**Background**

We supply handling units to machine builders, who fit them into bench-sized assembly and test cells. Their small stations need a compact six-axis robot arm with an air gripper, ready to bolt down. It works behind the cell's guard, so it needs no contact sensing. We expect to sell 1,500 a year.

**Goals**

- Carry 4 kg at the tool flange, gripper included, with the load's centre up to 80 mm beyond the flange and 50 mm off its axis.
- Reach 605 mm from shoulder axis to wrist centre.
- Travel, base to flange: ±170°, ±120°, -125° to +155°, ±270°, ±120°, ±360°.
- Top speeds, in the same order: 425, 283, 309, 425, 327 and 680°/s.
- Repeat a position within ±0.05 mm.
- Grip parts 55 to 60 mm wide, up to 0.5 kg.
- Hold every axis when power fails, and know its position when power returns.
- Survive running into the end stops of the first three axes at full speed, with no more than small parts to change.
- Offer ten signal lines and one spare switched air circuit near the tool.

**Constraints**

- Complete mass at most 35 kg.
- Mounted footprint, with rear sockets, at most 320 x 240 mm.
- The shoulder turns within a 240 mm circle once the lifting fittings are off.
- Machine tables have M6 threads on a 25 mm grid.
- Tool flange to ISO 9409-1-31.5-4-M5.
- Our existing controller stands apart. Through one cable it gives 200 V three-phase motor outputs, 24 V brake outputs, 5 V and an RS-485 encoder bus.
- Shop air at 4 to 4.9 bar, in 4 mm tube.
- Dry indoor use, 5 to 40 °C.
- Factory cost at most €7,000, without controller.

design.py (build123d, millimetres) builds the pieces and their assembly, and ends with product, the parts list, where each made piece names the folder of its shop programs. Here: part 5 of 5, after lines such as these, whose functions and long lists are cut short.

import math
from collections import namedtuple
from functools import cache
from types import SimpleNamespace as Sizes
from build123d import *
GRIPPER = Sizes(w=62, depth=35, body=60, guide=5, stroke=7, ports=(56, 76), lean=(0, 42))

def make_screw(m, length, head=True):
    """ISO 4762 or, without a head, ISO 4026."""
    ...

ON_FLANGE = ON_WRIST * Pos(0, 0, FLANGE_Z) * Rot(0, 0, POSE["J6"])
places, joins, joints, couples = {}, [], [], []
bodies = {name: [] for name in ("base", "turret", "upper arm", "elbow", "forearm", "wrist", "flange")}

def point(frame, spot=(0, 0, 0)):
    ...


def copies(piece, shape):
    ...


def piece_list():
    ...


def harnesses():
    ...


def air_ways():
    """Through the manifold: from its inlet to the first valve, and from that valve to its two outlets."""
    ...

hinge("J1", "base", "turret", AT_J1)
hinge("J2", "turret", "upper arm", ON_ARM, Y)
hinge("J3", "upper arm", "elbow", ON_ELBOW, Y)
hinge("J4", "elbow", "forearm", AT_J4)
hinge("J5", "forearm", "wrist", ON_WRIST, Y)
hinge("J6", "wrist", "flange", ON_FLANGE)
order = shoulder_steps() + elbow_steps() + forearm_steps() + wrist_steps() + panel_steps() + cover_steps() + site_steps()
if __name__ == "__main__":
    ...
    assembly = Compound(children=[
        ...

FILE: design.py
        *copies("Screw M5x12", make_screw(5, 12)),  # Screw M5x12
        *copies("Screw M5x16", make_screw(5, 16)),  # Screw M5x16
        *copies("Screw M10x30", make_screw(10, 30)),  # Screw M10x30
    ])

    product = {
        "name": "Compact six-axis arm with air gripper",
        "yearly": 1500,
        "pieces": piece_list(),
        "bodies": bodies,
        "joins": joins,
        "joints": joints,
        "couples": couples,
        "drives": [
            {"joint": "J1", "by": ["Large stator-1", "Large rotor-1"], "rated": 49, "peak": 137, "speed": 425, "brake": True},
            {"joint": "J2", "by": ["Large stator-2", "Large rotor-2"], "rated": 74, "peak": 207, "speed": 283, "brake": True},
            {"joint": "J3", "by": ["J3 motor-1", "J3 rotor-1"], "rated": 40, "peak": 82, "speed": 309, "brake": True},
            {"joint": "J4", "by": ["Small stator-1", "Small rotor-1"], "rated": 13, "peak": 36, "speed": 425, "brake": True},
            {"joint": "J5", "by": ["J5 motor-1", "J5 rotor-1"], "rated": 7.8, "peak": 23, "speed": 327, "brake": True},
            {"joint": "J6", "by": ["J6 motor-1", "J6 rotor-1"], "rated": 3.3, "peak": 8.3, "speed": 680, "brake": True},
            # at 3.9 and 4.9 bar; one valve works both jaws, and the gripper keeps them in step: a drive each
            {"joint": "far jaw", "by": ["Gripper body-1", "Gripper jaw-1"], "rated": 70, "peak": 90, "speed": 100},
            {"joint": "near jaw", "by": ["Gripper body-1", "Gripper jaw-2"], "rated": 70, "peak": 90, "speed": 100}],
        "tools": [{"on": "Tool flange-1", "at": point(ON_FLANGE), "payload_kg": 4}],
        "harnesses": harnesses(),
        "order": order,
        "show": [
            {"move": {"J2": -40, "J3": 30, "J5": 10}, "seconds": 0.9},
            {"move": {"J1": 55, "J6": 55}, "seconds": 0.9},
            {"move": {"J2": -8, "J3": 26, "J5": -18}, "seconds": 0.8},
            {"move": {"far jaw": GRIPPER.stroke, "near jaw": GRIPPER.stroke}, "seconds": 0.4},
            {"move": {"J1": -35, "J2": -75, "J3": 35, "J4": 90, "J5": -20, "J6": -60}, "seconds": 1.5},
            {"move": {"J1": 0, "J2": 0, "J3": 0, "J4": 0, "J5": 0, "J6": 0}, "seconds": 1.3},
            {"move": {"far jaw": 0, "near jaw": 0}, "seconds": 0.4}],
        "stands": False,
        "mounted": ["Bench plate-1"],
        "spec": {"grams": 28000 + 2700,
                 "flows": air_ways()},
    }
